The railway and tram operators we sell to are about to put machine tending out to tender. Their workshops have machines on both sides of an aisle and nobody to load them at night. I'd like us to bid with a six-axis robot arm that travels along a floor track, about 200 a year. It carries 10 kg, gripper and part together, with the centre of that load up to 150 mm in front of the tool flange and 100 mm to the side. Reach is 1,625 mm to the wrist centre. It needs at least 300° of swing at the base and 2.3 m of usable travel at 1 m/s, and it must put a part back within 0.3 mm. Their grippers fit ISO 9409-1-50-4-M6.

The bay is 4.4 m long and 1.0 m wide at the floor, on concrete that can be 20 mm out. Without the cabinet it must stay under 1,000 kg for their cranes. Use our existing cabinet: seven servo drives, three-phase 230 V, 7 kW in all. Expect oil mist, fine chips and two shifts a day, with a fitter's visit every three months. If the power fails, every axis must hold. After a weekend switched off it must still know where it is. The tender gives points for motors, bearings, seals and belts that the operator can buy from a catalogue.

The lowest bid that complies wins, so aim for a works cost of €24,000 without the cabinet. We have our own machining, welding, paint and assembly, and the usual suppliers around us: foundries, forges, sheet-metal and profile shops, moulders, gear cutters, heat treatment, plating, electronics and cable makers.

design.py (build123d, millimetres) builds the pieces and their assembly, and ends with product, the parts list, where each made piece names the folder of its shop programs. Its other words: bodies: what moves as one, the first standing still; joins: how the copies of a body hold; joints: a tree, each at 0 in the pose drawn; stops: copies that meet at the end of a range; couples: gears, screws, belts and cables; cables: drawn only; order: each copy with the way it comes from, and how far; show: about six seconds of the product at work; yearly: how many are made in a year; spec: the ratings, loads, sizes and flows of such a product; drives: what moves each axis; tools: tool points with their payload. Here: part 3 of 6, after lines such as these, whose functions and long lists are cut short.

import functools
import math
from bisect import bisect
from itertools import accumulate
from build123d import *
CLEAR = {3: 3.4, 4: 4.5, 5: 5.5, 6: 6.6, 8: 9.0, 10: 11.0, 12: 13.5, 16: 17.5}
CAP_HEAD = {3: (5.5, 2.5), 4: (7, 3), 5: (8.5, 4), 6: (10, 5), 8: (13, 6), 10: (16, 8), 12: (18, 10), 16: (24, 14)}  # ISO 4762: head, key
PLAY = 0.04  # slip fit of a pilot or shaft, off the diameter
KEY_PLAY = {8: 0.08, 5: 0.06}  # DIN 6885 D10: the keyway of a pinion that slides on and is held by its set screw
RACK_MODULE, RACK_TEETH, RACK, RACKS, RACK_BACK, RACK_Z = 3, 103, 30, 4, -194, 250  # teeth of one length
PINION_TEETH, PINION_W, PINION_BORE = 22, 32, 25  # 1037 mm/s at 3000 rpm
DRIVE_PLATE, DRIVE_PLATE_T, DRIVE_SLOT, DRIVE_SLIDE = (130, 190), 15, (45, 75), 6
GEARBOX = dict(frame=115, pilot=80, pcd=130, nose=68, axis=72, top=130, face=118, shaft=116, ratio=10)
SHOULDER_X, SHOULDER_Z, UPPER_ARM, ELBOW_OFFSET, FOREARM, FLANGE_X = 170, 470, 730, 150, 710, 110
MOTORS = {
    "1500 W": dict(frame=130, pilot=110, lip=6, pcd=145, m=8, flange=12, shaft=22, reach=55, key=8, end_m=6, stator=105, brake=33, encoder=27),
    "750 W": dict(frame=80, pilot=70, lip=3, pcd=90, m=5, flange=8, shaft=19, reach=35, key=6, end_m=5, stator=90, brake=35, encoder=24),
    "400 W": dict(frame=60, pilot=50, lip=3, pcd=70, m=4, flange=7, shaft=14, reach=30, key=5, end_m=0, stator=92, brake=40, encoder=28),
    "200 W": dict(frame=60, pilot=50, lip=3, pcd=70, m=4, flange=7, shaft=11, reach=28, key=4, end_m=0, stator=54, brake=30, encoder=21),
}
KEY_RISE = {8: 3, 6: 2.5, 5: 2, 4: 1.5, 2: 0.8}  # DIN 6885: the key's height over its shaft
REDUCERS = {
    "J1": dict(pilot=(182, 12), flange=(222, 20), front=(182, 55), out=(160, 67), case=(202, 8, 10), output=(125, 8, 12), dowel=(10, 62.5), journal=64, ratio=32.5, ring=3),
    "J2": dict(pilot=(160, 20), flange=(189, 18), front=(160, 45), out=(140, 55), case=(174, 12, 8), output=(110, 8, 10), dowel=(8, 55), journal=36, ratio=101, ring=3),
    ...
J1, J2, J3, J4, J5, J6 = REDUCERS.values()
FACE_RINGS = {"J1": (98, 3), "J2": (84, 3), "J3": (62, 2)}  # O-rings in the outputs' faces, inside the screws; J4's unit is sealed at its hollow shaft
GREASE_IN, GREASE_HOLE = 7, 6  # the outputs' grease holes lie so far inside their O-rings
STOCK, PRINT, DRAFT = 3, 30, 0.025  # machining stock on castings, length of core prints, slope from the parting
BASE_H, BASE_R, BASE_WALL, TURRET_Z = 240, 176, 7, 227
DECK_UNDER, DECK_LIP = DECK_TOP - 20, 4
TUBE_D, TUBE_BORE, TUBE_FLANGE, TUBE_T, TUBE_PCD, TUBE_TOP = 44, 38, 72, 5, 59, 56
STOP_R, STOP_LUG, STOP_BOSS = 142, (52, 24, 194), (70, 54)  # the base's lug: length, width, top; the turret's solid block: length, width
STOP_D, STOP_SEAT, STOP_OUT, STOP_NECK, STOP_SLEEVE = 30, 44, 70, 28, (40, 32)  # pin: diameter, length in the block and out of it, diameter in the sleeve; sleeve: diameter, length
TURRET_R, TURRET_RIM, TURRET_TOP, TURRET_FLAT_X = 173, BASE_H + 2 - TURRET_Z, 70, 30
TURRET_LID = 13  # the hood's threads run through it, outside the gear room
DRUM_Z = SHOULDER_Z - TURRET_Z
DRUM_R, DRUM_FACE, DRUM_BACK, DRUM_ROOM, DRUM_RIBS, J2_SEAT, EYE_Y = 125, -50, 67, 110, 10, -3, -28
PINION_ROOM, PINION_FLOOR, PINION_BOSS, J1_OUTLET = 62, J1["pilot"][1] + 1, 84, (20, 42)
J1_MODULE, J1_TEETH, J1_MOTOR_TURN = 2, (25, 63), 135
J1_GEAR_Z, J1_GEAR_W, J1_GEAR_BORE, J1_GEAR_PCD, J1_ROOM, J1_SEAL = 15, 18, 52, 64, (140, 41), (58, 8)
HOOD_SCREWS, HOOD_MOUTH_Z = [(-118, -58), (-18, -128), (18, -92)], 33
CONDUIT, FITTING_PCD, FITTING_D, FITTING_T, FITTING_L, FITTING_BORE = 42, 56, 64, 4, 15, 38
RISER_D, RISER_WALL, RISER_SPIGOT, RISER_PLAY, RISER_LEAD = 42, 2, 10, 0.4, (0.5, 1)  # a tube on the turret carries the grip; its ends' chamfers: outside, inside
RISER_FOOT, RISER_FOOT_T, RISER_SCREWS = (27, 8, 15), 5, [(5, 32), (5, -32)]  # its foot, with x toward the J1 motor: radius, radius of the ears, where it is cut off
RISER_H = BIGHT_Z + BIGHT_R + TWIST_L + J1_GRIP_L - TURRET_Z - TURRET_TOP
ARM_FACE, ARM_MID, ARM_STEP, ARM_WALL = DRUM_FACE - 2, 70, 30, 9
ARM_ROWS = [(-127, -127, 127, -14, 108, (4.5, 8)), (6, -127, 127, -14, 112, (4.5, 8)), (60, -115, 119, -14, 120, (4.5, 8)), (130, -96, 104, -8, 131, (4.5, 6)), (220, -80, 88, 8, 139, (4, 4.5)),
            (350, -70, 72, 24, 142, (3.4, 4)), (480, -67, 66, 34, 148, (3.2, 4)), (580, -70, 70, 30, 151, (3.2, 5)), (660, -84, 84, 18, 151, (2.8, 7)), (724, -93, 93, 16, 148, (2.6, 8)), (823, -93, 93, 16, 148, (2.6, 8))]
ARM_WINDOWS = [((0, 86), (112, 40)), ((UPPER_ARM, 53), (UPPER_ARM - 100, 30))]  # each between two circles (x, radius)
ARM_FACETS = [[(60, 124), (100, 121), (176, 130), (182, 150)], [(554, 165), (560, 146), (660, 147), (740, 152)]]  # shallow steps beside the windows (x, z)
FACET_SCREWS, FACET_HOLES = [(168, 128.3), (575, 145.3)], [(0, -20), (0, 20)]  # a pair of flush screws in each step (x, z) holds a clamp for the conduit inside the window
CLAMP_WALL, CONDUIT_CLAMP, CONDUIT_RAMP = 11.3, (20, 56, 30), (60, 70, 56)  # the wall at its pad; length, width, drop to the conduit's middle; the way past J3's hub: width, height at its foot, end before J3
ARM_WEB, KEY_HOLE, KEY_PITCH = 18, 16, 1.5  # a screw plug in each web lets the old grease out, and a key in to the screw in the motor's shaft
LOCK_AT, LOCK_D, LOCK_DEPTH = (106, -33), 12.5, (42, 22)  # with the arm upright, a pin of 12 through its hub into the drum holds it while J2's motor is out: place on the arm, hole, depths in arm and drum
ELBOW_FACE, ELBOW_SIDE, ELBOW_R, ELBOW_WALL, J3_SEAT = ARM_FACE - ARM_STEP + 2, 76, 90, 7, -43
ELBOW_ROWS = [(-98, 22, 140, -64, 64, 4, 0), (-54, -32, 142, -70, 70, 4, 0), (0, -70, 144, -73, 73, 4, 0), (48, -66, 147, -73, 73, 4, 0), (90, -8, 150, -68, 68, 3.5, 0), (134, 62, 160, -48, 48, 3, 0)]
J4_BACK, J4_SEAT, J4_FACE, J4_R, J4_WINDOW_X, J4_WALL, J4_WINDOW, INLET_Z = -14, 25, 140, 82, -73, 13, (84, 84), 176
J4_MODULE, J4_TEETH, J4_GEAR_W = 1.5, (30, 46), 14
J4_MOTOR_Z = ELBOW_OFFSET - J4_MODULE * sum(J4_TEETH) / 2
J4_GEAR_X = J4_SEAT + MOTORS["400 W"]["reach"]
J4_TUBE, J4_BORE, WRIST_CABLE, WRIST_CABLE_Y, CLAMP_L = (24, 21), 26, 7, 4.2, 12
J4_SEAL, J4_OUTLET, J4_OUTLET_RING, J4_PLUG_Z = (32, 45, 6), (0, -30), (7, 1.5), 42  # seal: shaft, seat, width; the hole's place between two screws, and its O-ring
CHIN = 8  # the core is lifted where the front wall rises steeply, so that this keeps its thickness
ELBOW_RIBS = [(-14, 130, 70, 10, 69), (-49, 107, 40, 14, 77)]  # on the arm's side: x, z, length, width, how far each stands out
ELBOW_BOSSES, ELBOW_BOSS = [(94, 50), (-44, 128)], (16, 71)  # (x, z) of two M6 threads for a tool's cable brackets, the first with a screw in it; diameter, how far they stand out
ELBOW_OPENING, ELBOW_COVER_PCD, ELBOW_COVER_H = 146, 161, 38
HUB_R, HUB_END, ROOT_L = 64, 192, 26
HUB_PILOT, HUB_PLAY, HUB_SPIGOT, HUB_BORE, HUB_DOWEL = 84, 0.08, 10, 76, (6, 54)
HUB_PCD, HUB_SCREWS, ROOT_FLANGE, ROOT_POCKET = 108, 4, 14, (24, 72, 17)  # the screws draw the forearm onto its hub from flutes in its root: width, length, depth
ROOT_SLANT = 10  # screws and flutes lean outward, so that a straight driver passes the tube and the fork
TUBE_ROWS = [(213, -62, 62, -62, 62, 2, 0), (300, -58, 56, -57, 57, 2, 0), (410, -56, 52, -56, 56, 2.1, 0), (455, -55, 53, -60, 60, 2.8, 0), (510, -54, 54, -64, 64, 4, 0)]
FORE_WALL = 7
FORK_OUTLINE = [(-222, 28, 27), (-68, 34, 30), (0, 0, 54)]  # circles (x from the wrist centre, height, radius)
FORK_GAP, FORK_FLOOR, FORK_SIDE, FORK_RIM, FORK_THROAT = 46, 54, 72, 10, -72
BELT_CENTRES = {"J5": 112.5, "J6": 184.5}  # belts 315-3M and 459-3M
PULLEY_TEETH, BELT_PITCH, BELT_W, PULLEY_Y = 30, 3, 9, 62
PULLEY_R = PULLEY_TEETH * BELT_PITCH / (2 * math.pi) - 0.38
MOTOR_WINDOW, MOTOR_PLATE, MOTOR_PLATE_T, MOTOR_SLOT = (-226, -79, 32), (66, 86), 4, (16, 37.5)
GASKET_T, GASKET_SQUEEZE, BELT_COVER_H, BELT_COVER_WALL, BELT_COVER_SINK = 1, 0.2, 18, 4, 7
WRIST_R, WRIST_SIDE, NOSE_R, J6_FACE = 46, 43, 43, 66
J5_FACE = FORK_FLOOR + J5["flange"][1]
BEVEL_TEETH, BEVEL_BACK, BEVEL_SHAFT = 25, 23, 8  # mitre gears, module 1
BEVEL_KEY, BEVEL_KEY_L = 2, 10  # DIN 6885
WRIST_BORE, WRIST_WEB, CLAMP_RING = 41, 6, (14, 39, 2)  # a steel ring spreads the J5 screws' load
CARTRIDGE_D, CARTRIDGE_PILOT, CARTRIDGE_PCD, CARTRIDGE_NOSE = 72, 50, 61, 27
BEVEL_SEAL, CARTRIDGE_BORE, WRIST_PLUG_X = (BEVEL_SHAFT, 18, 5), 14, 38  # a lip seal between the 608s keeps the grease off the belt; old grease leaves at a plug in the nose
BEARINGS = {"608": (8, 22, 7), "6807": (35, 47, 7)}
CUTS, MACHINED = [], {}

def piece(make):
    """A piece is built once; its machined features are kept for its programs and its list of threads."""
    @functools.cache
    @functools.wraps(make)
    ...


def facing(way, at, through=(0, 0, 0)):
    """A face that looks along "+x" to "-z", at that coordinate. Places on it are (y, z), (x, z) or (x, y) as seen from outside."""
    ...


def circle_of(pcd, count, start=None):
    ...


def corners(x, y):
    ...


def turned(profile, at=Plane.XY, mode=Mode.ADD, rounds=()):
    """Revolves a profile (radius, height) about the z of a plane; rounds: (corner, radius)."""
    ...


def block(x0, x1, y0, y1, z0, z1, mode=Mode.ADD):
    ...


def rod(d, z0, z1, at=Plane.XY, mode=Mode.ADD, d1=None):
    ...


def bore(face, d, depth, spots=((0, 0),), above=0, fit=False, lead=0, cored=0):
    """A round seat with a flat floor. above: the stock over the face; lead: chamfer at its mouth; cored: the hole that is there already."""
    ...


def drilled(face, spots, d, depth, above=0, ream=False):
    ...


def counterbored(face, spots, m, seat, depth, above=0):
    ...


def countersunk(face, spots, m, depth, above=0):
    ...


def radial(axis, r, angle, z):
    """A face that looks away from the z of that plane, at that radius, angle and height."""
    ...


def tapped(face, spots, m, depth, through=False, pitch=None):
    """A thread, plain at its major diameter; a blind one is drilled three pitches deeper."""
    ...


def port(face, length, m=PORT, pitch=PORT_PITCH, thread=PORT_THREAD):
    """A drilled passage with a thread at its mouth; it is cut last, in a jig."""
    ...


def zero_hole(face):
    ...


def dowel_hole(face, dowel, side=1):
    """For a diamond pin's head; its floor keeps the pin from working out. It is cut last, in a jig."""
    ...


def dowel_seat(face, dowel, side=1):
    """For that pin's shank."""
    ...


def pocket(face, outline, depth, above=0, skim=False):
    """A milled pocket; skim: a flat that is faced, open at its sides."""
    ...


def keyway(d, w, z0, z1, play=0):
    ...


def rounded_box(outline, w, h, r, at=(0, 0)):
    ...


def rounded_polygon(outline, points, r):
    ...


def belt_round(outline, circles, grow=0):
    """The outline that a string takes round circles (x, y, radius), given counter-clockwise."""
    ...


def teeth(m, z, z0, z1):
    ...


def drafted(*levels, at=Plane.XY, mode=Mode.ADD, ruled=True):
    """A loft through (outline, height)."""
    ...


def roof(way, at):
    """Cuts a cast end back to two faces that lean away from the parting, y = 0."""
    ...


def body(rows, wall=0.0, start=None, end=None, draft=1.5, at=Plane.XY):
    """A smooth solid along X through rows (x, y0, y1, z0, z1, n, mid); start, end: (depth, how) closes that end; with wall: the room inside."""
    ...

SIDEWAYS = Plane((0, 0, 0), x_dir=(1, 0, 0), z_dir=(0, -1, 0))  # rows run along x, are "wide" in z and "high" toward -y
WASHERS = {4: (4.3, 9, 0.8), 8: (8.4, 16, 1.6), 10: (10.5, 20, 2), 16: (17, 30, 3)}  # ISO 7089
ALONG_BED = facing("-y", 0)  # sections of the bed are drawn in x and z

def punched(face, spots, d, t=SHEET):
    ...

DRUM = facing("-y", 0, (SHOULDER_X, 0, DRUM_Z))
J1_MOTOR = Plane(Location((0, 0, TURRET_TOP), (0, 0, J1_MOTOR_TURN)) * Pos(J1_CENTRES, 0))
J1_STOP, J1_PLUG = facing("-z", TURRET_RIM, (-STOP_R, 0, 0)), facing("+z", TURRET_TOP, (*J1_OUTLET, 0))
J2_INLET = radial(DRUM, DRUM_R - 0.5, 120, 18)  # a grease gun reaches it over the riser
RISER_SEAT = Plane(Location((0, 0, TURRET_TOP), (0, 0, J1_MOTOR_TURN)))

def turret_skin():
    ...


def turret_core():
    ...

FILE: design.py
@functools.cache
def drum_pockets():
    """What the sand forms in the drum from both sides."""
    seat, recess = -J2_SEAT - STOCK - 0.5, -DRUM_FACE - J2["pilot"][1] - 1 + STOCK
    with BuildPart() as pockets:
        turned([(0, -DRUM_BACK - 1), (DRUM_ROOM + 2, -DRUM_BACK - 1), (DRUM_ROOM - 1, seat), (0, seat)], DRUM, rounds=[(2, 8)])
        turned([(0, recess), (J2["pilot"][0] / 2 - 4, recess), (J2["pilot"][0] / 2 - STOCK, -DRUM_FACE + STOCK + 1), (0, -DRUM_FACE + STOCK + 1)], DRUM, rounds=[(1, 3)])
    return pockets.part


@piece
def make_turret():
    motor, under = MOTORS["1500 W"], facing("-z", 0)
    front, seat = DRUM.offset(-DRUM_FACE), facing("+y", J2_SEAT, DRUM.origin)
    eye = facing("+z", DRUM_Z + DRUM_R - 2, (SHOULDER_X, EYE_Y, 0))
    with BuildPart() as turret:
        add(turret_skin())
        add(turret_core(), mode=Mode.SUBTRACT)
        add(drum_pockets(), mode=Mode.SUBTRACT)
        bore(under, J1["flange"][0] + 6, 0, above=STOCK, cored=170)
        turned([(TURRET_R - 14, 0), (TURRET_R + 9, 0), (TURRET_R + 9, TURRET_RIM), (TURRET_R - 14, TURRET_RIM)], mode=Mode.SUBTRACT)
        bore(under, J1["pilot"][0], J1["pilot"][1] + 1, fit=True, lead=1, cored=130)
        bore(under, *J1_ROOM)
        bore(under.offset(-J1_ROOM[1]), *J1_SEAL, fit=True, lead=1)
        bore(under.offset(-J1_ROOM[1]), TUBE_D + 2, TUBE_TOP + 2 - J1_ROOM[1])
        tapped(under, [(x, -y) for x, y in circle_of(*J1["case"][:2])], J1["case"][2], 18)
        pocket(facing("+z", TURRET_TOP), rounded_box(TURRET_R + 40, 2 * TURRET_R + 20, 0, (TURRET_FLAT_X - TURRET_R / 2 - 20, 0)), 0, above=8, skim=True)
        bore(J1_MOTOR, motor["pilot"], motor["lip"] + 1, fit=True, lead=1)
        bore(J1_MOTOR, PINION_ROOM, TURRET_TOP - PINION_FLOOR)
        bore(RISER_SEAT, RISER_D + RISER_PLAY, TURRET_TOP - TUBE_TOP, lead=1)
        tapped(RISER_SEAT, RISER_SCREWS, 5, 11)
        tapped(J1_MOTOR, circle_of(motor["pcd"], 4), motor["m"], 15)
        tapped(facing("+z", TURRET_TOP), HOOD_SCREWS, 5, TURRET_LID, through=True)
        bore(eye, 28, 0, above=3)
        tapped(eye, [(0, 0)], 10, 20)
        bore(front, 2 * DRUM_R + 4, 0, above=STOCK, cored=140)
        bore(front, J2["pilot"][0], J2["pilot"][1] + 1, fit=True, lead=1)
        bore(front.offset(-J2["pilot"][1] - 1), motor["pilot"], J2_SEAT - DRUM_FACE - J2["pilot"][1] + STOCK + 1, fit=True)
        tapped(front, circle_of(*J2["case"][:2]), J2["case"][2], 19)
        drilled(front, [(-LOCK_AT[1], LOCK_AT[0])], LOCK_D, LOCK_DEPTH[1])
        bore(seat, 180, 0, above=STOCK + 1)
        bore(seat, motor["pilot"] - 2, 2.5, lead=2, cored=motor["pilot"] - 8)
        tapped(seat, circle_of(motor["pcd"], 4), motor["m"], 15)
        bore(J1_STOP, STOP_D, STOP_SEAT, fit=True, lead=1)
        drilled(facing("+z", TURRET_TOP), [(-STOP_R, 0)], CLEAR[8], TURRET_TOP - TURRET_RIM - STOP_SEAT + 1)
        port(J1_PLUG, 16)
        port(J2_INLET, DRUM_R - motor["pilot"] / 2 + 1)
        zero_hole(radial(Plane.XY, TURRET_R - 1, -90, TURRET_RIM + 10))
        zero_hole(radial(DRUM, DRUM_R - 1, 180, -DRUM_FACE - 5))
    return turret.part


ARM_ENDS = dict(start=(127, "barrel"), end=(93, "cone"))
ARM_HUBS = [(0, 0, J2), (UPPER_ARM, ARM_STEP, J3)]  # x, height of the inner face, reducer
ARM_FLATS = [(-140, 260), (UPPER_ARM - 210, UPPER_ARM + 110)]
ARM_ZERO = [(125, 22), (91, 6)]  # radius, height over the inner face: where the hub's wall stands square to the drill


def arm_window(k, grow=0):
    return belt_round([(x, 0, r) for x, r in ARM_WINDOWS[k]], grow)


@functools.cache
def upper_arm_skin():
    with BuildPart() as skin:
        add(body([(*row, ARM_MID) for row in ARM_ROWS], draft=2.5, **ARM_ENDS))
        for (x, face, gear), (x0, x1), facet in zip(ARM_HUBS, ARM_FLATS, ARM_FACETS):
            extrude(ALONG_BED * Face(Wire.make_polygon([*facet, (facet[-1][0], 170), (facet[0][0], 170)])), 140, both=True, mode=Mode.SUBTRACT)
            block(x0, x1, -140, 140, -40, face - STOCK, Mode.SUBTRACT)
            wide, narrow, step, floor = gear["flange"][0] / 2, gear["front"][0] / 2, face + gear["flange"][1] + 4, min(face + gear["front"][1], ARM_MID - 1)
            turned([(0, face - 4), (wide, face - 4), (wide - 1, step), (narrow, step), (narrow - 1, floor), (0, floor)], Plane((x, 0, 0)), Mode.SUBTRACT, [(2, 4), (4, 4)])
    return skin.part


@functools.cache
def upper_arm_core():
    rows = [(x, y0, y1, max(z0, 0 if x < UPPER_ARM / 2 else ARM_STEP), z1, n, ARM_MID) for x, y0, y1, z0, z1, n in ARM_ROWS]
    with BuildPart() as core:
        add(body(rows, ARM_WALL, draft=2.5, **ARM_ENDS))
        for facet in ARM_FACETS:  # the wall keeps its thickness under each step, and runs out over 50
            floor = [(x, z - ARM_WALL) for x, z in facet if z < 150]
            (x0, z0), (x1, z1) = floor[0], floor[-1]
            under = [(x0 - 62, z0 + 14), (x0 - 12, z0), *floor[1:-1], (x1 + 12, z1), (x1 + 62, z1 + 14)]
            extrude(ALONG_BED * Face(Wire.make_polygon([*under, (x1 + 62, 170), (x0 - 62, 170)])), 140, both=True, mode=Mode.SUBTRACT)
        for x, face, gear in ARM_HUBS:
            web = face + gear["out"][1] - 2 + ARM_WEB + STOCK
            wall = [(140, -20), (124, 38), (97, 40), (94, web)] if gear is J2 else [(104, -20), (106, face + 30), (104, web)]
            turned([(0, -20), *wall, (0, web)], Plane((x, 0, 0)), Mode.SUBTRACT)
        w, foot, end = CONDUIT_RAMP
        ramp = [(UPPER_ARM - 112, foot), (UPPER_ARM - end, web), (UPPER_ARM - end, web + 5), (UPPER_ARM - 112, web + 5)]
        extrude(ALONG_BED * Face(Wire.make_polygon(ramp)), w / 2, both=True)
        for x, z in FACET_SCREWS:
            pad = lambda grow: rounded_box(CONDUIT_CLAMP[0] + grow, CONDUIT_CLAMP[1] + grow, 4, (x, 0))
            drafted((pad(4), z - CLAMP_WALL), (pad(8), z), mode=Mode.SUBTRACT)
        for k, (x, face, gear) in enumerate(ARM_HUBS):
            drafted((arm_window(k, 1.5), face + gear["out"][1] + ARM_WEB + STOCK), (arm_window(k, -1), 190))
    return core.part

@piece
def make_upper_arm():
    with BuildPart() as arm:
        add(upper_arm_skin())
        add(upper_arm_core(), mode=Mode.SUBTRACT)
        for k, ((x, z, gear), (x0, x1)) in enumerate(zip(ARM_HUBS, ARM_FLATS)):
            inner, depth = facing("-z", z, (x, 0, 0)), gear["out"][1] - 2
            web = facing("+z", z + depth + ARM_WEB, (x, 0, 0))
            pcd, count, m = gear["output"]
            pocket(facing("-z", z), rounded_box(x1 - x0, 280, 0, ((x0 + x1) / 2, 0)), 0, above=STOCK, skim=True)
            bore(inner, gear["flange"][0] + 6, gear["flange"][1] + gear["case"][2] + 1, cored=gear["front"][0] - 10)
            bore(inner, gear["front"][0] + 6, depth - 4)
            bore(inner.offset(4 - depth), gear["out"][0], 4, fit=True, lead=1)
            drilled(web, circle_of(pcd, count), CLEAR[m], ARM_WEB + 1, above=STOCK)
            port(web, ARM_WEB + 1, KEY_HOLE, KEY_PITCH, 12)
            dowel_seat(inner.offset(-depth), gear["dowel"])
            zero_hole(radial(Plane((x, 0, 0)), ARM_ZERO[k][0], 90, z + ARM_ZERO[k][1]))
            bore(web, WASHERS[m][1] + 4, 0, circle_of(pcd, count), above=STOCK)
            bore(web, 54, 0, above=STOCK)
        drilled(facing("-z", 0), [(LOCK_AT[0], -LOCK_AT[1])], LOCK_D, LOCK_DEPTH[0])
        for x, z in FACET_SCREWS:
            countersunk(facing("+z", z, (x, 0, 0)), FACET_HOLES, 5, CLAMP_WALL + 1, above=2)
            CUTS[-1]["last"] = True
    return arm.part


J4_AXIS = facing("+x", 0, (0, 0, ELBOW_OFFSET))
J4_MOTOR_AXIS = facing("+x", 0, (0, 0, J4_MOTOR_Z))
J3_AXIS = facing("-y", 0)
ELBOW_ENDS = dict(start=(16, "flat"), end=(10, "flat"))


INLET = facing("-x", J4_BACK, (0, 0, INLET_Z))
J3_INLET = radial(J3_AXIS, ELBOW_R - 0.5, 210, 53)
J4_INLET = radial(J4_AXIS, J4_R - 3, 50, 50)


@functools.cache
def elbow_skin():
    near, far = -ELBOW_FACE + STOCK, -ELBOW_SIDE - STOCK
    with BuildPart() as skin:
        add(body(ELBOW_ROWS, at=SIDEWAYS, **ELBOW_ENDS))
        roof("-x", ELBOW_ROWS[0][0] + 1)
        roof("+x", ELBOW_ROWS[-1][0] - 1)
        turned([(0, far), (ELBOW_R - 2, far), (ELBOW_R + 0.5, 0), (ELBOW_R - 1.5, near), (0, near)], J3_AXIS)
        for x, z, length, w, out in ELBOW_RIBS:
            drafted((rounded_box(length + 4, w + 4, 6, (x, z)), 44), (rounded_box(length, w, 4, (x, z)), out), at=J3_AXIS)
        for at in ELBOW_BOSSES:
            rod(ELBOW_BOSS[0] + 3, 44, ELBOW_BOSS[1] + 2, Plane(J3_AXIS.location * Pos(*at)), d1=ELBOW_BOSS[0])
        with BuildPart():
            turned([(0, J4_BACK - 6), (65, J4_BACK - 6), (J4_R - 3, 20), (J4_R - 3, 66), (HUB_R, J4_FACE - 30), (HUB_R, J4_FACE + 6), (0, J4_FACE + 6)], J4_AXIS, rounds=[(1, 12), (2, 60), (3, 50), (4, 60)])
            roof("-x", J4_BACK - 4)
            roof("+x", J4_FACE + 4)
    return skin.part


@functools.cache
def elbow_core():
    with BuildPart() as core:
        add(body([(x, low + CHIN * (x > ELBOW_R / 2), *rest) for x, low, *rest in ELBOW_ROWS], ELBOW_WALL, at=SIDEWAYS, **ELBOW_ENDS))
        turned([(0, J4_BACK + 10), (60, J4_BACK + 10), (J4_R - 12, 24), (J4_R - 12, 64), (HUB_R - 9, J4_FACE - 32), (HUB_R - 9, J4_FACE - 22), (0, J4_FACE - 22)], J4_AXIS)
        block(-120, 160, J3_SEAT + STOCK, -100, -100, 72, Mode.SUBTRACT)
        block(-120, J4_WINDOW_X + 7, -100, 100, -100, 200, Mode.SUBTRACT)
        rod(102, J4_SEAT - STOCK, J4_FACE + 9, J4_AXIS, Mode.SUBTRACT)
        rod(J4["flange"][0] + 3, J4_FACE - J4["pilot"][1] - 9, J4_FACE + 9, J4_AXIS, Mode.SUBTRACT)
        rod(18, -34, 0, J4_INLET, Mode.SUBTRACT)
        rod(90, J4_SEAT - STOCK, J4_GEAR_X + 12, J4_MOTOR_AXIS, Mode.SUBTRACT)
        rod(2 * ELBOW_R + 10, -100, -ELBOW_SIDE + 14, J3_AXIS, Mode.SUBTRACT)
        turned([(0, -ELBOW_SIDE - PRINT), (ELBOW_OPENING / 2 - 2, -ELBOW_SIDE - PRINT), (ELBOW_OPENING / 2, -ELBOW_SIDE), (ELBOW_OPENING / 2, -52), (57, -51), (57, -J3_SEAT - STOCK - 1), (0, -J3_SEAT - STOCK - 1)], J3_AXIS)
        rod(80, J4_SEAT + J4_WALL, J4_FACE + PRINT, J4_AXIS)
        rod(FITTING_BORE, J4_BACK + 14, J4_SEAT + 20, J4_AXIS)
        rod(FITTING_BORE, -14, PRINT, INLET)
        extrude(J4_MOTOR_AXIS.offset(J4_WINDOW_X - 1) * rounded_box(*J4_WINDOW, 10), 12)
        extrude(J4_MOTOR_AXIS.offset(J4_WINDOW_X) * rounded_box(106, 126, 20, (0, 12)), ELBOW_ROWS[0][0] - PRINT - J4_WINDOW_X)
    return core.part


@piece
def make_elbow():
    j3, j4, bearing = MOTORS["750 W"], MOTORS["400 W"], BEARINGS["6807"]
    near, far, j3_seat = J3_AXIS.offset(-ELBOW_FACE), facing("+y", ELBOW_SIDE), facing("+y", J3_SEAT)
    front, j4_seat = J4_AXIS.offset(J4_FACE), facing("-x", J4_SEAT, J4_MOTOR_AXIS.origin)
    with BuildPart() as elbow:
        add(elbow_skin())
        add(elbow_core(), mode=Mode.SUBTRACT)
        bore(near, 2 * ELBOW_R + 4, 0, above=STOCK + 1)
        bore(near, J3["pilot"][0], J3["pilot"][1] + 1, fit=True, lead=1)
        bore(near.offset(-J3["pilot"][1] - 1), j3["pilot"], J3_SEAT - ELBOW_FACE - J3["pilot"][1] + 3, fit=True)
        tapped(near, circle_of(*J3["case"][:2]), J3["case"][2], 16)
        bore(J3_AXIS.offset(ELBOW_BOSS[1]), ELBOW_BOSS[0] + 4, 0, ELBOW_BOSSES, above=STOCK)
        tapped(J3_AXIS.offset(ELBOW_BOSS[1]), ELBOW_BOSSES, 6, 12)
        bore(far, 2 * ELBOW_R + 4, 0, above=STOCK, cored=ELBOW_OPENING - 8)
        tapped(far, circle_of(ELBOW_COVER_PCD, 6, 0), 4, 9)
        bore(j3_seat, 108, 0, above=STOCK + 1)
        bore(j3_seat, j3["pilot"] - 1, 1.5, lead=1, cored=j3["pilot"] - 8)
        tapped(j3_seat, circle_of(j3["pcd"], 4), j3["m"], 12)
        bore(front, 2 * HUB_R + 4, 0, above=4, cored=76)
        bore(front, J4["pilot"][0], J4["pilot"][1] + 1, fit=True, lead=1, cored=76)
        bore(J4_AXIS.offset(J4_SEAT + J4_WALL), bearing[1], bearing[2] + 1, above=1, fit=True, lead=1, cored=FITTING_BORE)  # the outer ring floats
        bore(J4_AXIS.offset(J4_SEAL_X + J4_SEAL[2]), *J4_SEAL[1:], fit=True, cored=FITTING_BORE - 2)  # the bearing's seat leads the seal in
        tapped(front, circle_of(*J4["case"][:2]), J4["case"][2], 12)
        pocket(j4_seat, rounded_box(66, 66, 10.5), 0, above=STOCK)
        bore(j4_seat, j4["pilot"], j4["reach"] + 3, fit=True, lead=0.5)
        tapped(j4_seat, circle_of(j4["pcd"], 4), j4["m"], 9)
        bore(INLET, FITTING_D + 1, 0, above=5, cored=FITTING_BORE - 4)
        tapped(INLET, circle_of(FITTING_PCD, 3, 90), 4, 12, through=True)
        port(J3_INLET, ELBOW_R - j3["pilot"] / 2 + 1)
        port(J4_INLET, 41)
        zero_hole(radial(J3_AXIS, ELBOW_R - 1.5, 180, -ELBOW_FACE - 5))
        zero_hole(radial(J4_AXIS, HUB_R, 90, J4_FACE - 8))
    return elbow.part


def fork_outline(grow):
    a, b, nose = FORK_OUTLINE
    return belt_round([(a[0], -a[1], a[2]), (b[0], -b[1], b[2]), nose, b, a], grow)


def fork_screws():
    """Cover screws in the middle of the rim, alike above and below."""
    rim = fork_outline(-FORK_RIM / 2).face().outer_wire()
    upper = [(x, max(v.Y for v in rim.intersect(Edge.make_line((x, 0), (x, 99))).vertices())) for x in (-228, -148, -62, 22)]
    return [(x, side * y) for x, y in upper for side in (1, -1)]


FORK = Plane((FOREARM, 0, 0), x_dir=(1, 0, 0), z_dir=(0, -1, 0))
FORK_SIDES = [FORK, Plane(FORK.origin, x_dir=(1, 0, 0), z_dir=(0, 1, 0))]  # J6's belt, J5's belt
ALONG = facing("+x", 0)


def root_screws(face):
    """The screws' axes, where they cross the joint's face."""
    return [Plane(face.location * Rot(0, 0, 360 * (k + 0.5) / HUB_SCREWS) * Location((HUB_PCD / 2, 0, 0), (0, ROOT_SLANT, 0))) for k in range(HUB_SCREWS)]


ROOT_SCREWS = root_screws(ALONG.offset(HUB_END))
ROOT_POCKETS = [radial(axis, ROOT_POCKET[2] / 2, 0, ROOT_FLANGE + ROOT_POCKET[1] / 2) for axis in ROOT_SCREWS]


@functools.cache
def forearm_skin():
    side = FORK_SIDE + STOCK
    with BuildPart() as skin:
        turned([(0, HUB_END - 6), (HUB_R, HUB_END - 6), (HUB_R, HUB_END + ROOT_L), (HUB_R - 6, HUB_END + ROOT_L + 30), (0, HUB_END + ROOT_L + 32)], ALONG)
        roof("-x", HUB_END - 4.5)
        add(body(TUBE_ROWS, at=SIDEWAYS))
        drafted((fork_outline(1), -side), (fork_outline(3), -40), (fork_outline(4.2), 0), (fork_outline(3), 40), (fork_outline(1), side), at=FORK)
    return skin.part


@functools.cache
def forearm_core():
    x0, x1, high = MOTOR_WINDOW
    with BuildPart() as core:
        add(body(TUBE_ROWS, FORE_WALL, at=SIDEWAYS))
        for face in ROOT_POCKETS:
            extrude(face * rounded_box(ROOT_POCKET[0] + 2 * FORE_WALL, ROOT_POCKET[1] + 2 * FORE_WALL, 10), -ROOT_POCKET[2] - FORE_WALL, mode=Mode.SUBTRACT)
        rod(HUB_BORE, HUB_END - STOCK - PRINT, HUB_END + ROOT_L, ALONG)
        for side in (-1, 1):  # the side walls thicken inward well before the belt pockets begin
            wall = [(x0 - 60, 58), (x0 - 24, FORK_GAP - 2), (x0 + 30, FORK_GAP - 2), (x0 + 30, 80), (x0 - 60, 80)]
            extrude(Face(Wire.make_polygon([(FOREARM + x, side * y) for x, y in wall])), 60, both=True, mode=Mode.SUBTRACT)
        extrude(FORK * rounded_polygon([(x0 - 6, -50.5), (-112, -57.5), (x1, -30), (x1, 30), (-112, 57.5), (x0 - 6, 50.5)], 8), FORK_GAP - 0.5, both=True)
        extrude(FORK * rounded_box(x1 - x0 - 6, 2 * high - 6, 6, ((x0 + x1) / 2, 0)), FORK_FLOOR + 6, both=True)
        for side in FORK_SIDES:
            drafted((fork_outline(-FORK_RIM - 2.5), FORK_FLOOR + 2.5), (fork_outline(-FORK_RIM - 4), FORK_SIDE + PRINT), at=side)
    return core.part


@functools.cache
def fork_core():
    """The gap between the cheeks, with its print."""
    throat = [(FORK_THROAT, -34), (FORK_THROAT - 50, -84), (90, -84), (90, 84), (FORK_THROAT - 50, 84), (FORK_THROAT, 34)]
    with BuildPart() as core:
        extrude(FORK * rounded_polygon(throat, 6), FORK_GAP, both=True)
    return core.part


@piece
def make_forearm():
    x0, x1, high = MOTOR_WINDOW
    back, screws = facing("-x", HUB_END), fork_screws()
    with BuildPart() as forearm:
        add(forearm_skin())
        add(forearm_core(), mode=Mode.SUBTRACT)
        add(fork_core(), mode=Mode.SUBTRACT)
        bore(back, 2 * HUB_R + 24, 0, above=STOCK + 2, cored=HUB_BORE - 6)
        bore(back, HUB_PILOT, HUB_SPIGOT + 1, fit=True, lead=1, cored=HUB_BORE - 6)
        for axis in ROOT_SCREWS:
            drilled(axis.reverse(), [(0, 0)], CLEAR[8], ROOT_FLANGE + 1, above=2)
            CUTS[-1]["last"] = True
        dowel_hole(back, HUB_DOWEL, -1)
        for face in ROOT_POCKETS:
            pocket(face, rounded_box(*ROOT_POCKET[:2], 3.5), ROOT_POCKET[2], above=1)
        zero_hole(radial(FORK, FORK_OUTLINE[2][2] + 2.5, 45, 3 - FORK_FLOOR))
        for side, joint in zip(FORK_SIDES, ("J6", "J5")):
            rim, floor = side.offset(FORK_SIDE), side.offset(FORK_FLOOR)
            pocket(rim, rounded_box(330, 160, 0, (-98, 0)), 0, above=STOCK, skim=True)
            pocket(rim, fork_outline(-FORK_RIM), FORK_SIDE - FORK_FLOOR)
            pocket(floor, rounded_box(x1 - x0, 2 * high, 5.5, ((x0 + x1) / 2, 0)), FORK_FLOOR - FORK_GAP + 4)
            bore(floor, J5["front"][0] if joint == "J5" else CARTRIDGE_PILOT, FORK_FLOOR - FORK_GAP + 1, fit=True, lead=0.5)
            tapped(floor, circle_of(*J5["case"][:2]) if joint == "J5" else circle_of(CARTRIDGE_PCD, 4), 3 if joint == "J5" else 4, FORK_FLOOR - FORK_GAP, through=True)
            tapped(floor, [(x - BELT_CENTRES[joint], y) for x, y in corners(*MOTOR_SLOT)], 4, FORK_FLOOR - FORK_GAP + 3, through=True)
            tapped(rim, screws, 4, 10)
    return forearm.part


@functools.cache
def belt_cover_skin():
    with BuildPart() as skin:
        drafted((fork_outline(0.3), -2), (fork_outline(-0.3), 10), (fork_outline(-3), 15), (fork_outline(-9), BELT_COVER_H))
    return skin.part


@functools.cache
def belt_cover_core():
    with BuildPart() as core:
        drafted((fork_outline(-5.5), -20), (fork_outline(-4), -2), (fork_outline(-4.6), 9), (fork_outline(-6.5), 12.5), (fork_outline(-FORK_RIM), BELT_COVER_H - BELT_COVER_WALL))
        for x, y in fork_screws():
            rod(12, -20, BELT_COVER_H, Plane((x, y, 0)), Mode.SUBTRACT, 13)
    return core.part


@piece
def make_belt_cover():
    with BuildPart() as cover:
        add(belt_cover_skin())
        add(belt_cover_core(), mode=Mode.SUBTRACT)
        pocket(facing("-z", 0), rounded_box(330, 160, 0, (-98, 0)), 0, above=STOCK, skim=True)
        counterbored(facing("+z", BELT_COVER_H), fork_screws(), 4, BELT_COVER_SINK, BELT_COVER_H + 1)
    return cover.part


@functools.cache
def wrist_skin():
    side = WRIST_SIDE + 2
    with BuildPart() as skin:
        turned([(0, -side), (WRIST_R - 1, -side), (WRIST_R + 0.3, 0), (WRIST_R - 1, side), (0, side)], J3_AXIS)
        turned([(0, 0), (NOSE_R - 2, 0), (NOSE_R, 46), (NOSE_R, J6_FACE + 5), (0, J6_FACE + 5)], ALONG)
        roof("+x", J6_FACE + 3.5)
    return skin.part


@functools.cache
def wrist_core():
    with BuildPart() as core:
        rod(38, -12, WRIST_SIDE + PRINT, J3_AXIS)
        rod(26, 0, J6_FACE, ALONG)
        rod(J6["pilot"][0] - 2 * STOCK, J6_FACE - J6["pilot"][1] + 2, J6_FACE + PRINT, ALONG)
    return core.part


WRIST_INLET, WRIST_PLUG = radial(J3_AXIS, WRIST_R, 180, 0), radial(ALONG, NOSE_R - 0.5, -90, WRIST_PLUG_X)  # either side of the mitre gears


@piece
def make_wrist():
    near, far, front = facing("-y", -WRIST_SIDE), facing("+y", WRIST_SIDE), ALONG.offset(J6_FACE)
    out_y, (pcd, count, m) = J5_FACE - J5["out"][1], J5["output"]
    with BuildPart() as wrist:
        add(wrist_skin())
        add(wrist_core(), mode=Mode.SUBTRACT)
        for side in (near, far):
            bore(side, 2 * WRIST_R + 4, 0, above=2)
        bore(near, BEARINGS["6807"][1], BEARINGS["6807"][2] + 3, fit=True, lead=1)  # the outer ring floats
        bore(near, WRIST_BORE, WRIST_SIDE + out_y - WRIST_WEB)
        bore(far, J5["front"][0] + 2, WRIST_SIDE - out_y - 4)
        bore(facing("+y", out_y + 4), J5["out"][0], 4, fit=True, lead=0.5)
        drilled(facing("+y", out_y), circle_of(pcd, count), CLEAR[m], WRIST_WEB + 1)
        dowel_seat(facing("+y", out_y), J5["dowel"], -1)
        bore(front, 2 * NOSE_R + 24, 0, above=4)
        bore(front, J6["pilot"][0], J6["pilot"][1] + 1, fit=True, lead=0.5)
        bore(front, 32, J6_FACE - 10)
        tapped(front, circle_of(*J6["case"][:2]), J6["case"][2], 11)
        port(WRIST_INLET, WRIST_R - WRIST_BORE / 2 + 1)
        port(WRIST_PLUG, NOSE_R - 15)
        zero_hole(radial(J3_AXIS, WRIST_R - 1, 45, 5 - WRIST_SIDE))
    return wrist.part


# ================================================================ bought drives: motors and reducers, each in its fixed and turning parts
def motor_inside(m):
    """Where a servo's parts end, from its flange face backward; the radii of its rotor and of its thin shaft."""
    stator, brake = -m["stator"], -m["stator"] - m["brake"]
    return stator, brake, brake - m["encoder"], 0.22 * m["frame"], 0.3 * m["shaft"]


def motor_section(m):
    half, cut = m["frame"] / 2, (m["pcd"] - CAP_HEAD[m["m"]][0] - 2) / math.sqrt(2) - m["frame"] / 2
    return Face(Wire.make_polygon([(half, cut), (cut, half), (-cut, half), (-half, cut), (-half, -cut), (-cut, -half), (cut, -half), (half, -cut)]))


def motor_plug(size):
    """Half width, inner and outer height, and the two ends of the plug block on a servo's +y side."""
    m = MOTORS[size]
    return 0.11 * m["frame"], m["frame"] / 2 - 1, m["frame"] / 2 + max(8, 0.15 * m["frame"]), -0.95 * m["stator"], -0.6 * m["stator"]


@piece
def make_motor(size, part):
    m = MOTORS[size]
    stator, brake, tail, rotor, thin = motor_inside(m)
    r, wall, shaft = m["frame"] / 2, 0.08 * m["frame"], m["shaft"] / 2
    coil = (stator + wall, -m["flange"] - 2)
    disc, code = stator - m["brake"] / 2, brake - m["encoder"] / 3
    with BuildPart() as motor:
        if part == "housing":
            extrude(rounded_box(m["frame"], m["frame"], 0.13 * m["frame"]), -m["flange"])
            extrude(motor_section(m), -stator, dir=(0, 0, -1))
            rod(m["pilot"] - PLAY, 0, m["lip"])
            w, y0, y1, z0, z1 = motor_plug(size)
            block(-w, w, y0, y1, z0, z1)
            rod(2 * (r - wall), *coil, mode=Mode.SUBTRACT)
            rod(m["shaft"] + 0.1, stator, m["lip"], mode=Mode.SUBTRACT)
            punched(Plane.XY, circle_of(m["pcd"], 4), CLEAR[m["m"]], m["flange"])
        elif part == "stator":
            turned([(rotor + 0.6, coil[0]), (r - wall, coil[0]), (r - wall, coil[1]), (rotor + 0.6, coil[1])])
        elif part == "brake":
            extrude(Pos(0, 0, stator) * motor_section(m), m["brake"], dir=(0, 0, -1))
            rod(m["shaft"] + 1, brake, stator, mode=Mode.SUBTRACT)
            rod(1.3 * r + 2, disc - 2.2, disc + 2.2, mode=Mode.SUBTRACT)
        elif part == "encoder":
            turned([(0, tail), (0.76 * r, tail), (0.8 * r, brake), (0.8 * r - 3, brake), (0.76 * r - 3, tail + 3), (0, tail + 3)], rounds=[(1, 0.1 * r)])
        else:
            turned([(0, code - 1), (0.5 * r, code - 1), (0.5 * r, code), (thin, code), (thin, disc - 2), (0.65 * r, disc - 2), (0.65 * r, disc + 2), (shaft, disc + 2), (shaft, coil[0] + 0.2), (rotor, coil[0] + 0.2),
                    (rotor, coil[1] - 0.2), (shaft, coil[1] - 0.2), (shaft, m["reach"] - 0.5), (shaft - 0.5, m["reach"]), (0, m["reach"])])
            block(0, shaft + KEY_RISE[m["key"]], (PLAY - m["key"]) / 2, (m["key"] - PLAY) / 2, 0.3 * m["reach"], m["reach"] - 2)
            if m["end_m"]:
                tapped(facing("+z", m["reach"]), [(0, 0)], m["end_m"], 3 * m["end_m"])
    return motor.part


def reducer_inside(name):
    """The rear wall's inner face, the end and radius of the input's collar, and the main bearings (from z, width, inner radius)."""
    g = REDUCERS[name]
    rear, r, cycloidal = 2.5 - g["pilot"][1], g["out"][0] / 2, name in ("J1", "J2", "J3", "J4")
    width = round(0.08 * g["out"][0] + 2)
    bearings = [(z, width, r - (6 if cycloidal else 3)) for z in ([rear + 4] if cycloidal else []) + [g["front"][1] - 2 - width]]
    return rear, rear + (14 if cycloidal else 8), 0.62 * r if cycloidal else r - 1.2, bearings


def o_ring_size(name):
    g = REDUCERS[name]
    return g["pilot"][0] - 1.5 * g["ring"], g["ring"]


O_RING_Z, GROOVE = -5, (1.35, 0.77)  # a face groove's width and depth, in cords
INPUT_SCREW_Z = {"J2": 25, "J3": 11}
MOTOR_Z = {"J2": DRUM_FACE - J2_SEAT, "J3": ELBOW_FACE - J3_SEAT}  # the motor's flange, from the reducer's seat
J4_BEARING_X, J4_HUB = J4_SEAT + J4_WALL - BEARINGS["6807"][2], 12
J4_SEAL_X = J4_BEARING_X - 1 - J4_SEAL[2]
J4_SLEEVE_END = J4_SEAL_X - 1


@piece
def make_reducer(name, part):
    g = REDUCERS[name]
    rear, collar, wheel, bearings = reducer_inside(name)
    back, r, journal, (front, front_z), out_z = -g["pilot"][1], g["out"][0] / 2, g["journal"] / 2, g["front"], g["out"][1]
    neck, hollow, end = 38 if name == "J1" else journal, {"J1": TUBE_D / 2 + 1, "J4": J4_BORE / 2}.get(name, 0), 0.62 * out_z
    with BuildPart() as reducer:
        if part == "case":
            pilot = [((g["pilot"][0] - PLAY) / 2, back), ((g["pilot"][0] - PLAY) / 2, 0)] if back else []
            turned([(neck + 0.05, back), *pilot, (g["flange"][0] / 2, 0), (g["flange"][0] / 2, g["flange"][1]), ((front - PLAY) / 2, g["flange"][1]), ((front - PLAY) / 2, front_z), (r + 0.3, front_z), (r + 0.3, rear), (neck + 0.05, rear)])
            for z, width, _ in bearings:
                rod(2 * r + 4, z, z + width, mode=Mode.SUBTRACT)
            if g["ring"]:
                d, cord = o_ring_size(name)
                turned([(d / 2, O_RING_Z - 0.7 * cord), (d / 2 + cord, O_RING_Z - 0.7 * cord), (d / 2 + cord, O_RING_Z + 0.7 * cord), (d / 2, O_RING_Z + 0.7 * cord)], mode=Mode.SUBTRACT)
                punched(facing("+z", rear), circle_of(2 * wheel, 4), GREASE_HOLE, rear - back)
            punched(facing("+z", g["flange"][1]), circle_of(*g["case"][:2]), CLEAR[g["case"][2]], g["flange"][1])
        elif part == "bearing":
            z, width, inner = bearings[0]
            turned([(inner + 0.04, 0), (r + 2, 0), (r + 2, width), (inner + 0.04, width)])
        elif part == "output":
            through = hollow + 1 if hollow else journal + 0.05 if name in MOTOR_Z else 0
            steps = [(through, end + 0.5), (journal + 0.05, end + 0.5)] if through != journal + 0.05 else []
            turned([(wheel + 0.2, rear + 0.3), (r - PLAY / 2, rear + 0.3), (r - PLAY / 2, out_z), (through, out_z), *steps, (journal + 0.05, collar + 0.2), (wheel + 0.2, collar + 0.2)])
            for z, width, inner in bearings:
                turned([(inner, z - 0.04), (r, z - 0.04), (r, z + width + 0.04), (inner, z + width + 0.04)], mode=Mode.SUBTRACT)
            tapped(facing("+z", out_z), circle_of(*g["output"][:2]), g["output"][2], 2 * g["output"][2] + 1)
            dowel_hole(facing("+z", out_z), g["dowel"])
            if name in FACE_RINGS:
                d, cord = FACE_RINGS[name]
                wide, deep = d / 2 + GROOVE[0] * cord, out_z - GROOVE[1] * cord
                turned([(d / 2, deep), (wide, deep), (wide, out_z), (d / 2, out_z)], mode=Mode.SUBTRACT)
                rod(d - 5, out_z - 2, out_z, mode=Mode.SUBTRACT)
                punched(facing("+z", out_z), circle_of(d - 2 * GREASE_IN, 4), GREASE_HOLE, out_z - collar)
            elif name == "J4":
                d, cord = J4_OUTLET_RING
                punched(facing("+z", out_z), [J4_OUTLET], d + 2 * cord, GROOVE[1] * cord)
                punched(facing("+z", out_z), [J4_OUTLET], GREASE_HOLE, out_z - rear)
        else:
            seat, land, tip, ring = BEARINGS["6807"][0] / 2 + 0.005, J4_SEAL[0] / 2, J4_SLEEVE_END - J4_FACE, J4_BEARING_X - J4_FACE
            stub = {"J1": [(J1_GEAR_BORE / 2 - PLAY / 2, -J1_GEAR_Z - 5), (J1_GEAR_BORE / 2 - PLAY / 2, -J1_GEAR_Z), (neck, -J1_GEAR_Z)], "J2": [(neck, back - 10)], "J3": [(neck, back - 8)],
                    "J4": [(land - 0.7, tip), (land, tip + 2), (land, ring), (seat - 0.5, ring), (seat, ring + 1), (seat, ring + BEARINGS["6807"][2]), (neck, ring + BEARINGS["6807"][2])],
                    "J5": [(4, -20), (4, J5_FACE - PULLEY_Y), (neck, J5_FACE - PULLEY_Y)], "J6": [(4, 11 - J6_FACE), (4, BEVEL_BACK - J6_FACE), (neck, BEVEL_BACK - J6_FACE)]}[name]
            turned([(hollow, stub[0][1]), *stub, (neck, rear + 0.2), (wheel, rear + 0.2), (wheel, collar), (journal, collar), (journal, end), (hollow, end)])
            if name == "J1":
                tapped(facing("-z", -J1_GEAR_Z), circle_of(J1_GEAR_PCD, 6), 5, 9)
            elif name == "J4":
                block(journal - 2, journal + KEY_RISE[6], PLAY / 2 - 3, 3 - PLAY / 2, J4_GEAR_X - J4_GEAR_W - J4_FACE, J4_GEAR_X + J4_HUB - J4_FACE)
            elif name in MOTOR_Z:
                m = MOTORS["1500 W" if name == "J2" else "750 W"]
                rod(m["shaft"] + PLAY, stub[0][1], MOTOR_Z[name] + m["reach"], mode=Mode.SUBTRACT)
                rod(m["shaft"] + 2, stub[0][1], stub[0][1] + 1, mode=Mode.SUBTRACT, d1=m["shaft"])
                keyway(m["shaft"], m["key"], stub[0][1], MOTOR_Z[name] + m["reach"])
                counterbored(facing("+z", end), [(0, 0)], m["end_m"], end - INPUT_SCREW_Z[name], end + 4)
            else:
                block(0, BEVEL_SHAFT / 2 + KEY_RISE[BEVEL_KEY], (PLAY - BEVEL_KEY) / 2, (BEVEL_KEY - PLAY) / 2, stub[0][1] + 1, stub[1][1] - 1)
    return reducer.part


GEARBOX_INPUT = Plane((-GEARBOX["face"], 0, GEARBOX["axis"]), x_dir=(0, 1, 0), z_dir=(1, 0, 0))
GEARBOX_FLANGE = 10


@piece
def make_gearbox(part):
    """The track's right-angle planetary gearbox: it stands on z = 0, with its shaft down and its motor toward -x."""
    g, m = GEARBOX, MOTORS["1500 W"]
    shoulder, reach, z = PINION_W - g["shaft"], g["face"] - 15.5, g["axis"]
    shaft = lambda gap: [(0, shoulder), (14.5 + gap, shoulder), (14.5 + gap, 8 - gap), (42 + gap, 8 - gap), (42 + gap, 40 + gap), (14.5 + gap, 40 + gap), (14.5 + gap, z + 40 + gap), (0, z + 40 + gap)]
    sleeve = lambda gap: [(0, 8 - gap), (20 + gap, 8 - gap), (20 + gap, 62 - gap), (27 + gap, 62 - gap), (27 + gap, 84 + gap), (12 + gap, reach + gap), (0, reach + gap)]
    with BuildPart() as gearbox:
        if part == "case":
            extrude(rounded_box(g["frame"], g["frame"], 10), GEARBOX_FLANGE)
            turned([(0, -g["nose"]), (g["pilot"] / 2 - 3, -g["nose"]), (g["pilot"] / 2 - 3, -DRIVE_PLATE_T), (g["pilot"] / 2 - PLAY / 2, 3 - DRIVE_PLATE_T), (g["pilot"] / 2 - PLAY / 2, 1), (52, 1), (52, g["top"]), (0, g["top"])], rounds=[(6, 8)])
            rod(74, 0, g["face"], GEARBOX_INPUT)
            extrude(GEARBOX_INPUT * rounded_box(m["frame"], m["frame"], 16), 22)
            bore(GEARBOX_INPUT.rotated((0, 0, 180)), m["pilot"], m["lip"] + 2.5)
            turned(shaft(0.05), mode=Mode.SUBTRACT)
            turned(sleeve(0.05), GEARBOX_INPUT, Mode.SUBTRACT)
            tapped(GEARBOX_INPUT.rotated((0, 0, 180)), circle_of(m["pcd"], 4), m["m"], 15)
            punched(facing("+z", GEARBOX_FLANGE), circle_of(g["pcd"], 4), CLEAR[8], GEARBOX_FLANGE)
        elif part == "output":
            turned(shaft(0))
            rod(PINION_BORE, 0.5 - g["shaft"], shoulder)
            block(0, PINION_BORE / 2 + KEY_RISE[8], PLAY / 2 - 4, 4 - PLAY / 2, 2 - g["shaft"], shoulder - 2)
            tapped(facing("-z", 0.5 - g["shaft"]), [(0, 0)], 8, 19)
        else:
            turned(sleeve(0))
            rod(m["shaft"] + PLAY, 0, m["reach"], mode=Mode.SUBTRACT)
            keyway(m["shaft"], m["key"], 0, m["reach"])
    return gearbox.part


PULLEY_HUB, PULLEY_SET = 8, 4.5


@piece
def make_pulley(d):
    """HTD 3M, keyed, with a set screw that keeps it in its place. The driven one's flanges guide the belt; the motor's is open at its end, so that a slack belt slides off."""
    z0, z1 = PULLEY_HUB + 1, PULLEY_HUB + BELT_W + 2
    end = [(16, z1), (16, z1 + 1), (d / 2 + PLAY / 2, z1 + 1)] if d == BEVEL_SHAFT else [(d / 2 + PLAY / 2, z1)]
    with BuildPart() as pulley:
        turned([(d / 2 + PLAY / 2, 0), (d / 2 + 1.5, 0), (d / 2 + 1.5, 1), (10, 1), (10, z0 - 1), (16, z0 - 1), (16, z0), (PULLEY_R, z0), (PULLEY_R, z1), *end])
        with Locations((0, 0, (z0 + z1) / 2)), PolarLocations(PULLEY_R - 0.3, PULLEY_TEETH):
            Cylinder(0.9, z1 - z0, mode=Mode.SUBTRACT)
        keyway(d, BEVEL_KEY if d == BEVEL_SHAFT else MOTORS["200 W"]["key"], 0, z1 + 1, PLAY)
        tapped(facing("+y", 10), [(0, PULLEY_SET)], 3, 8, through=True)
    return pulley.part


@piece
def make_belt(joint):
    wheels = [(0, 0, PULLEY_R), (-BELT_CENTRES[joint], 0, PULLEY_R)]
    with BuildPart() as belt:
        extrude(belt_round(wheels, 1.3) - belt_round(wheels), BELT_W)
    return belt.part


BEVEL_SET = 19.5


@piece
def make_mitre_gear():
    """Its apex is the origin, and one tooth points to +x."""
    cone = BEVEL_TEETH / math.sqrt(2)
    ray = lambda high, across, k: (t := math.pi / 4 + math.atan(high / cone), math.tau * k / BEVEL_TEETH + across / (cone * math.sin(t)))
    flank = [(-1.25, 0.95), (0, 0.72), (1, 0.33)]  # height over the pitch cone, half thickness
    rays = [ray(h, side * w, k) for k in range(BEVEL_TEETH) for side in (-1, 1) for h, w in flank[::-side]]
    ring = lambda z: Wire.make_polygon([(z * math.tan(t) * math.cos(a), z * math.tan(t) * math.sin(a), z) for t, a in rays])
    with BuildPart() as gear:
        add(Solid.make_loft([ring(7), ring(14)], True))
        turned([(0, 9), (7.5, 9), (9.5, 7.5), (14, 11), (11, 14), (0, 14)], mode=Mode.INTERSECT)
        rod(18, 13, BEVEL_BACK)
        rod(BEVEL_SHAFT + PLAY, 0, BEVEL_BACK, mode=Mode.SUBTRACT)
        keyway(BEVEL_SHAFT, BEVEL_KEY, 0, BEVEL_BACK, PLAY)
        tapped(facing("+y", 9), [(0, BEVEL_SET)], 3, 7, through=True)
    return gear.part

# ================================================================ gears and turned pieces
def ring_profile(inner, steps, lead=0.5):
    """A hub with that bore and steps (diameter, from z, to z) along it; its bore has a lead-in at both ends."""
    z0, z1, r = steps[0][1], steps[-1][2], inner / 2
    return [(r + lead, z0), *[(d / 2, z) for d, a, b in steps for z in (a, b)], (r + lead, z1), (r, z1 - lead), (r, z0 + lead)]


@piece
def make_track_pinion():
    with BuildPart() as pinion:
        turned(ring_profile(PINION_BORE, [(RACK_MODULE * (PINION_TEETH + 2), 0, PINION_W)]))
        keyway(PINION_BORE, 8, 0, PINION_W)
        teeth(RACK_MODULE, PINION_TEETH, 0, PINION_W)
    return pinion.part


@piece
def make_stop_pin():
    """Soft and tough; z = 0 is the mouth of its seat, and z points down."""
    r, neck, step = (STOP_D - PLAY) / 2, STOP_NECK / 2, STOP_OUT - STOP_SLEEVE[1]
    with BuildPart() as pin:
        turned([(0, -STOP_SEAT), (r - 1, -STOP_SEAT), (r, 1 - STOP_SEAT), (r, step), (neck, step), (neck, STOP_OUT - 1), (neck - 1, STOP_OUT), (0, STOP_OUT)])
        tapped(facing("-z", -STOP_SEAT), [(0, 0)], 8, 17)
    return pin.part


RETAINER_T = 5


@piece
def make_retainer():
    with BuildPart() as retainer:
        turned(ring_profile(CLEAR[8], [(38, 0, RETAINER_T)]))
    return retainer.part


PINIONS = {"J1": ("1500 W", J1_MODULE, J1_TEETH[0], J1_GEAR_W + 2, (38, 16), 6), "J4": ("400 W", J4_MODULE, J4_TEETH[0], J4_GEAR_W, (28, 10), 4)}  # motor, module, teeth, width, hub, set screw


@piece
def make_motor_pinion(joint):
    size, module, count, width, (hub, hub_l), m = PINIONS[joint]
    motor = MOTORS[size]
    with BuildPart() as pinion:
        turned(ring_profile(motor["shaft"], [(hub, 0, hub_l), (module * (count + 2), hub_l, hub_l + width)]))
        keyway(motor["shaft"], motor["key"], 0, hub_l + width, KEY_PLAY[motor["key"]])
        tapped(facing("+x", hub / 2), [(0, hub_l / 2)], m, (hub - motor["shaft"]) / 2, through=True)
        teeth(module, count, hub_l, hub_l + width)
    return pinion.part


@piece
def make_j1_gear():
    with BuildPart() as gear:
        turned(ring_profile(J1_GEAR_BORE, [(J1_MODULE * (J1_TEETH[1] + 2), 0, J1_GEAR_W)]))
        drilled(facing("+z", J1_GEAR_W), circle_of(J1_GEAR_PCD, 6), CLEAR[5], J1_GEAR_W + 1)
        teeth(J1_MODULE, J1_TEETH[1], 0, J1_GEAR_W)
    return gear.part


@piece
def make_j4_gear():
    with BuildPart() as gear:
        turned(ring_profile(J4["journal"], [(J4_MODULE * (J4_TEETH[1] + 2), 0, J4_GEAR_W), (56, J4_GEAR_W, J4_GEAR_W + J4_HUB)]))
        keyway(J4["journal"], 6, 0, J4_GEAR_W + J4_HUB)
        tapped(facing("+x", 28), [(0, J4_GEAR_W + J4_HUB / 2)], 4, 8, through=True)
        teeth(J4_MODULE, J4_TEETH[1], 0, J4_GEAR_W)
    return gear.part


@piece
def make_j1_tube():
    top, r, b = TURRET_Z + TUBE_TOP - DECK_UNDER, (TUBE_D - PLAY) / 2, TUBE_BORE / 2
    with BuildPart() as tube:
        turned([(b + 1, -TUBE_T), (TUBE_FLANGE / 2, -TUBE_T), (TUBE_FLANGE / 2, 0), (r, 0), (r, top - 3), (r - 1, top), (b + 1, top), (b, top - 1), (b, 1 - TUBE_T)])
        drilled(facing("-z", -TUBE_T), circle_of(TUBE_PCD, 3), CLEAR[5], TUBE_T + 1)
    return tube.part


@piece
def make_riser():
    """It turns with the turret; z = 0 is the underside of its foot."""
    r, b, (outer, inner), low = RISER_D / 2, RISER_D / 2 - RISER_WALL, RISER_LEAD, -RISER_SPIGOT
    with BuildPart() as riser:
        turned([(b + inner, low), (r - outer, low), (r, low + outer), (r, RISER_H - outer), (r - outer, RISER_H), (b + inner, RISER_H), (b, RISER_H - inner), (b, low + inner)])
    return riser.part


@piece
def make_riser_foot():
    """It is open toward the J1 motor, whose flange stands close by the riser."""
    r, ear, cut = RISER_FOOT
    with BuildPart() as foot:
        with BuildSketch():
            add(belt_round([(*RISER_SCREWS[0], ear), (0, 0, r), (*RISER_SCREWS[1], ear), (0, 0, r)]))
            Circle((RISER_D + RISER_PLAY) / 2, mode=Mode.SUBTRACT)
            add(rounded_box(r, 4 * r, 0, (cut + r / 2, 0)), mode=Mode.SUBTRACT)
            with Locations(*RISER_SCREWS):
                Circle(CLEAR[5] / 2, mode=Mode.SUBTRACT)
        extrude(amount=RISER_FOOT_T)
    return foot.part


HUB_TOP = HUB_END - J4_FACE + HUB_SPIGOT
HUB_WEB = HUB_TOP - J4["out"][1]
J4_PLUG, ROOT_THREAD = radial(Plane.XY, HUB_R, -90, J4_PLUG_Z), 16


@piece
def make_j4_tube():
    length, r, b = HUB_TOP + J4_FACE - J4_SLEEVE_END, (J4_TUBE[0] - PLAY) / 2, J4_TUBE[1] / 2
    with BuildPart() as tube:
        turned([(b + 0.6, -length), (r - 0.4, -length), (r - 0.4, -16), (r, -14.5), (r, 0), (r + 3, 0), (r + 3, 2), (b + 1, 2), (b, 1), (b, 1.5 - length)])
    return tube.part


@piece
def make_cable_clamp():
    with BuildPart() as clamp:
        rod(J4_TUBE[1] + 0.3, -CLAMP_L, 0)
        punched(Plane.XY, [(side * WRIST_CABLE_Y, 0) for side in (-1, 1)], WRIST_CABLE, CLAMP_L)
    return clamp.part
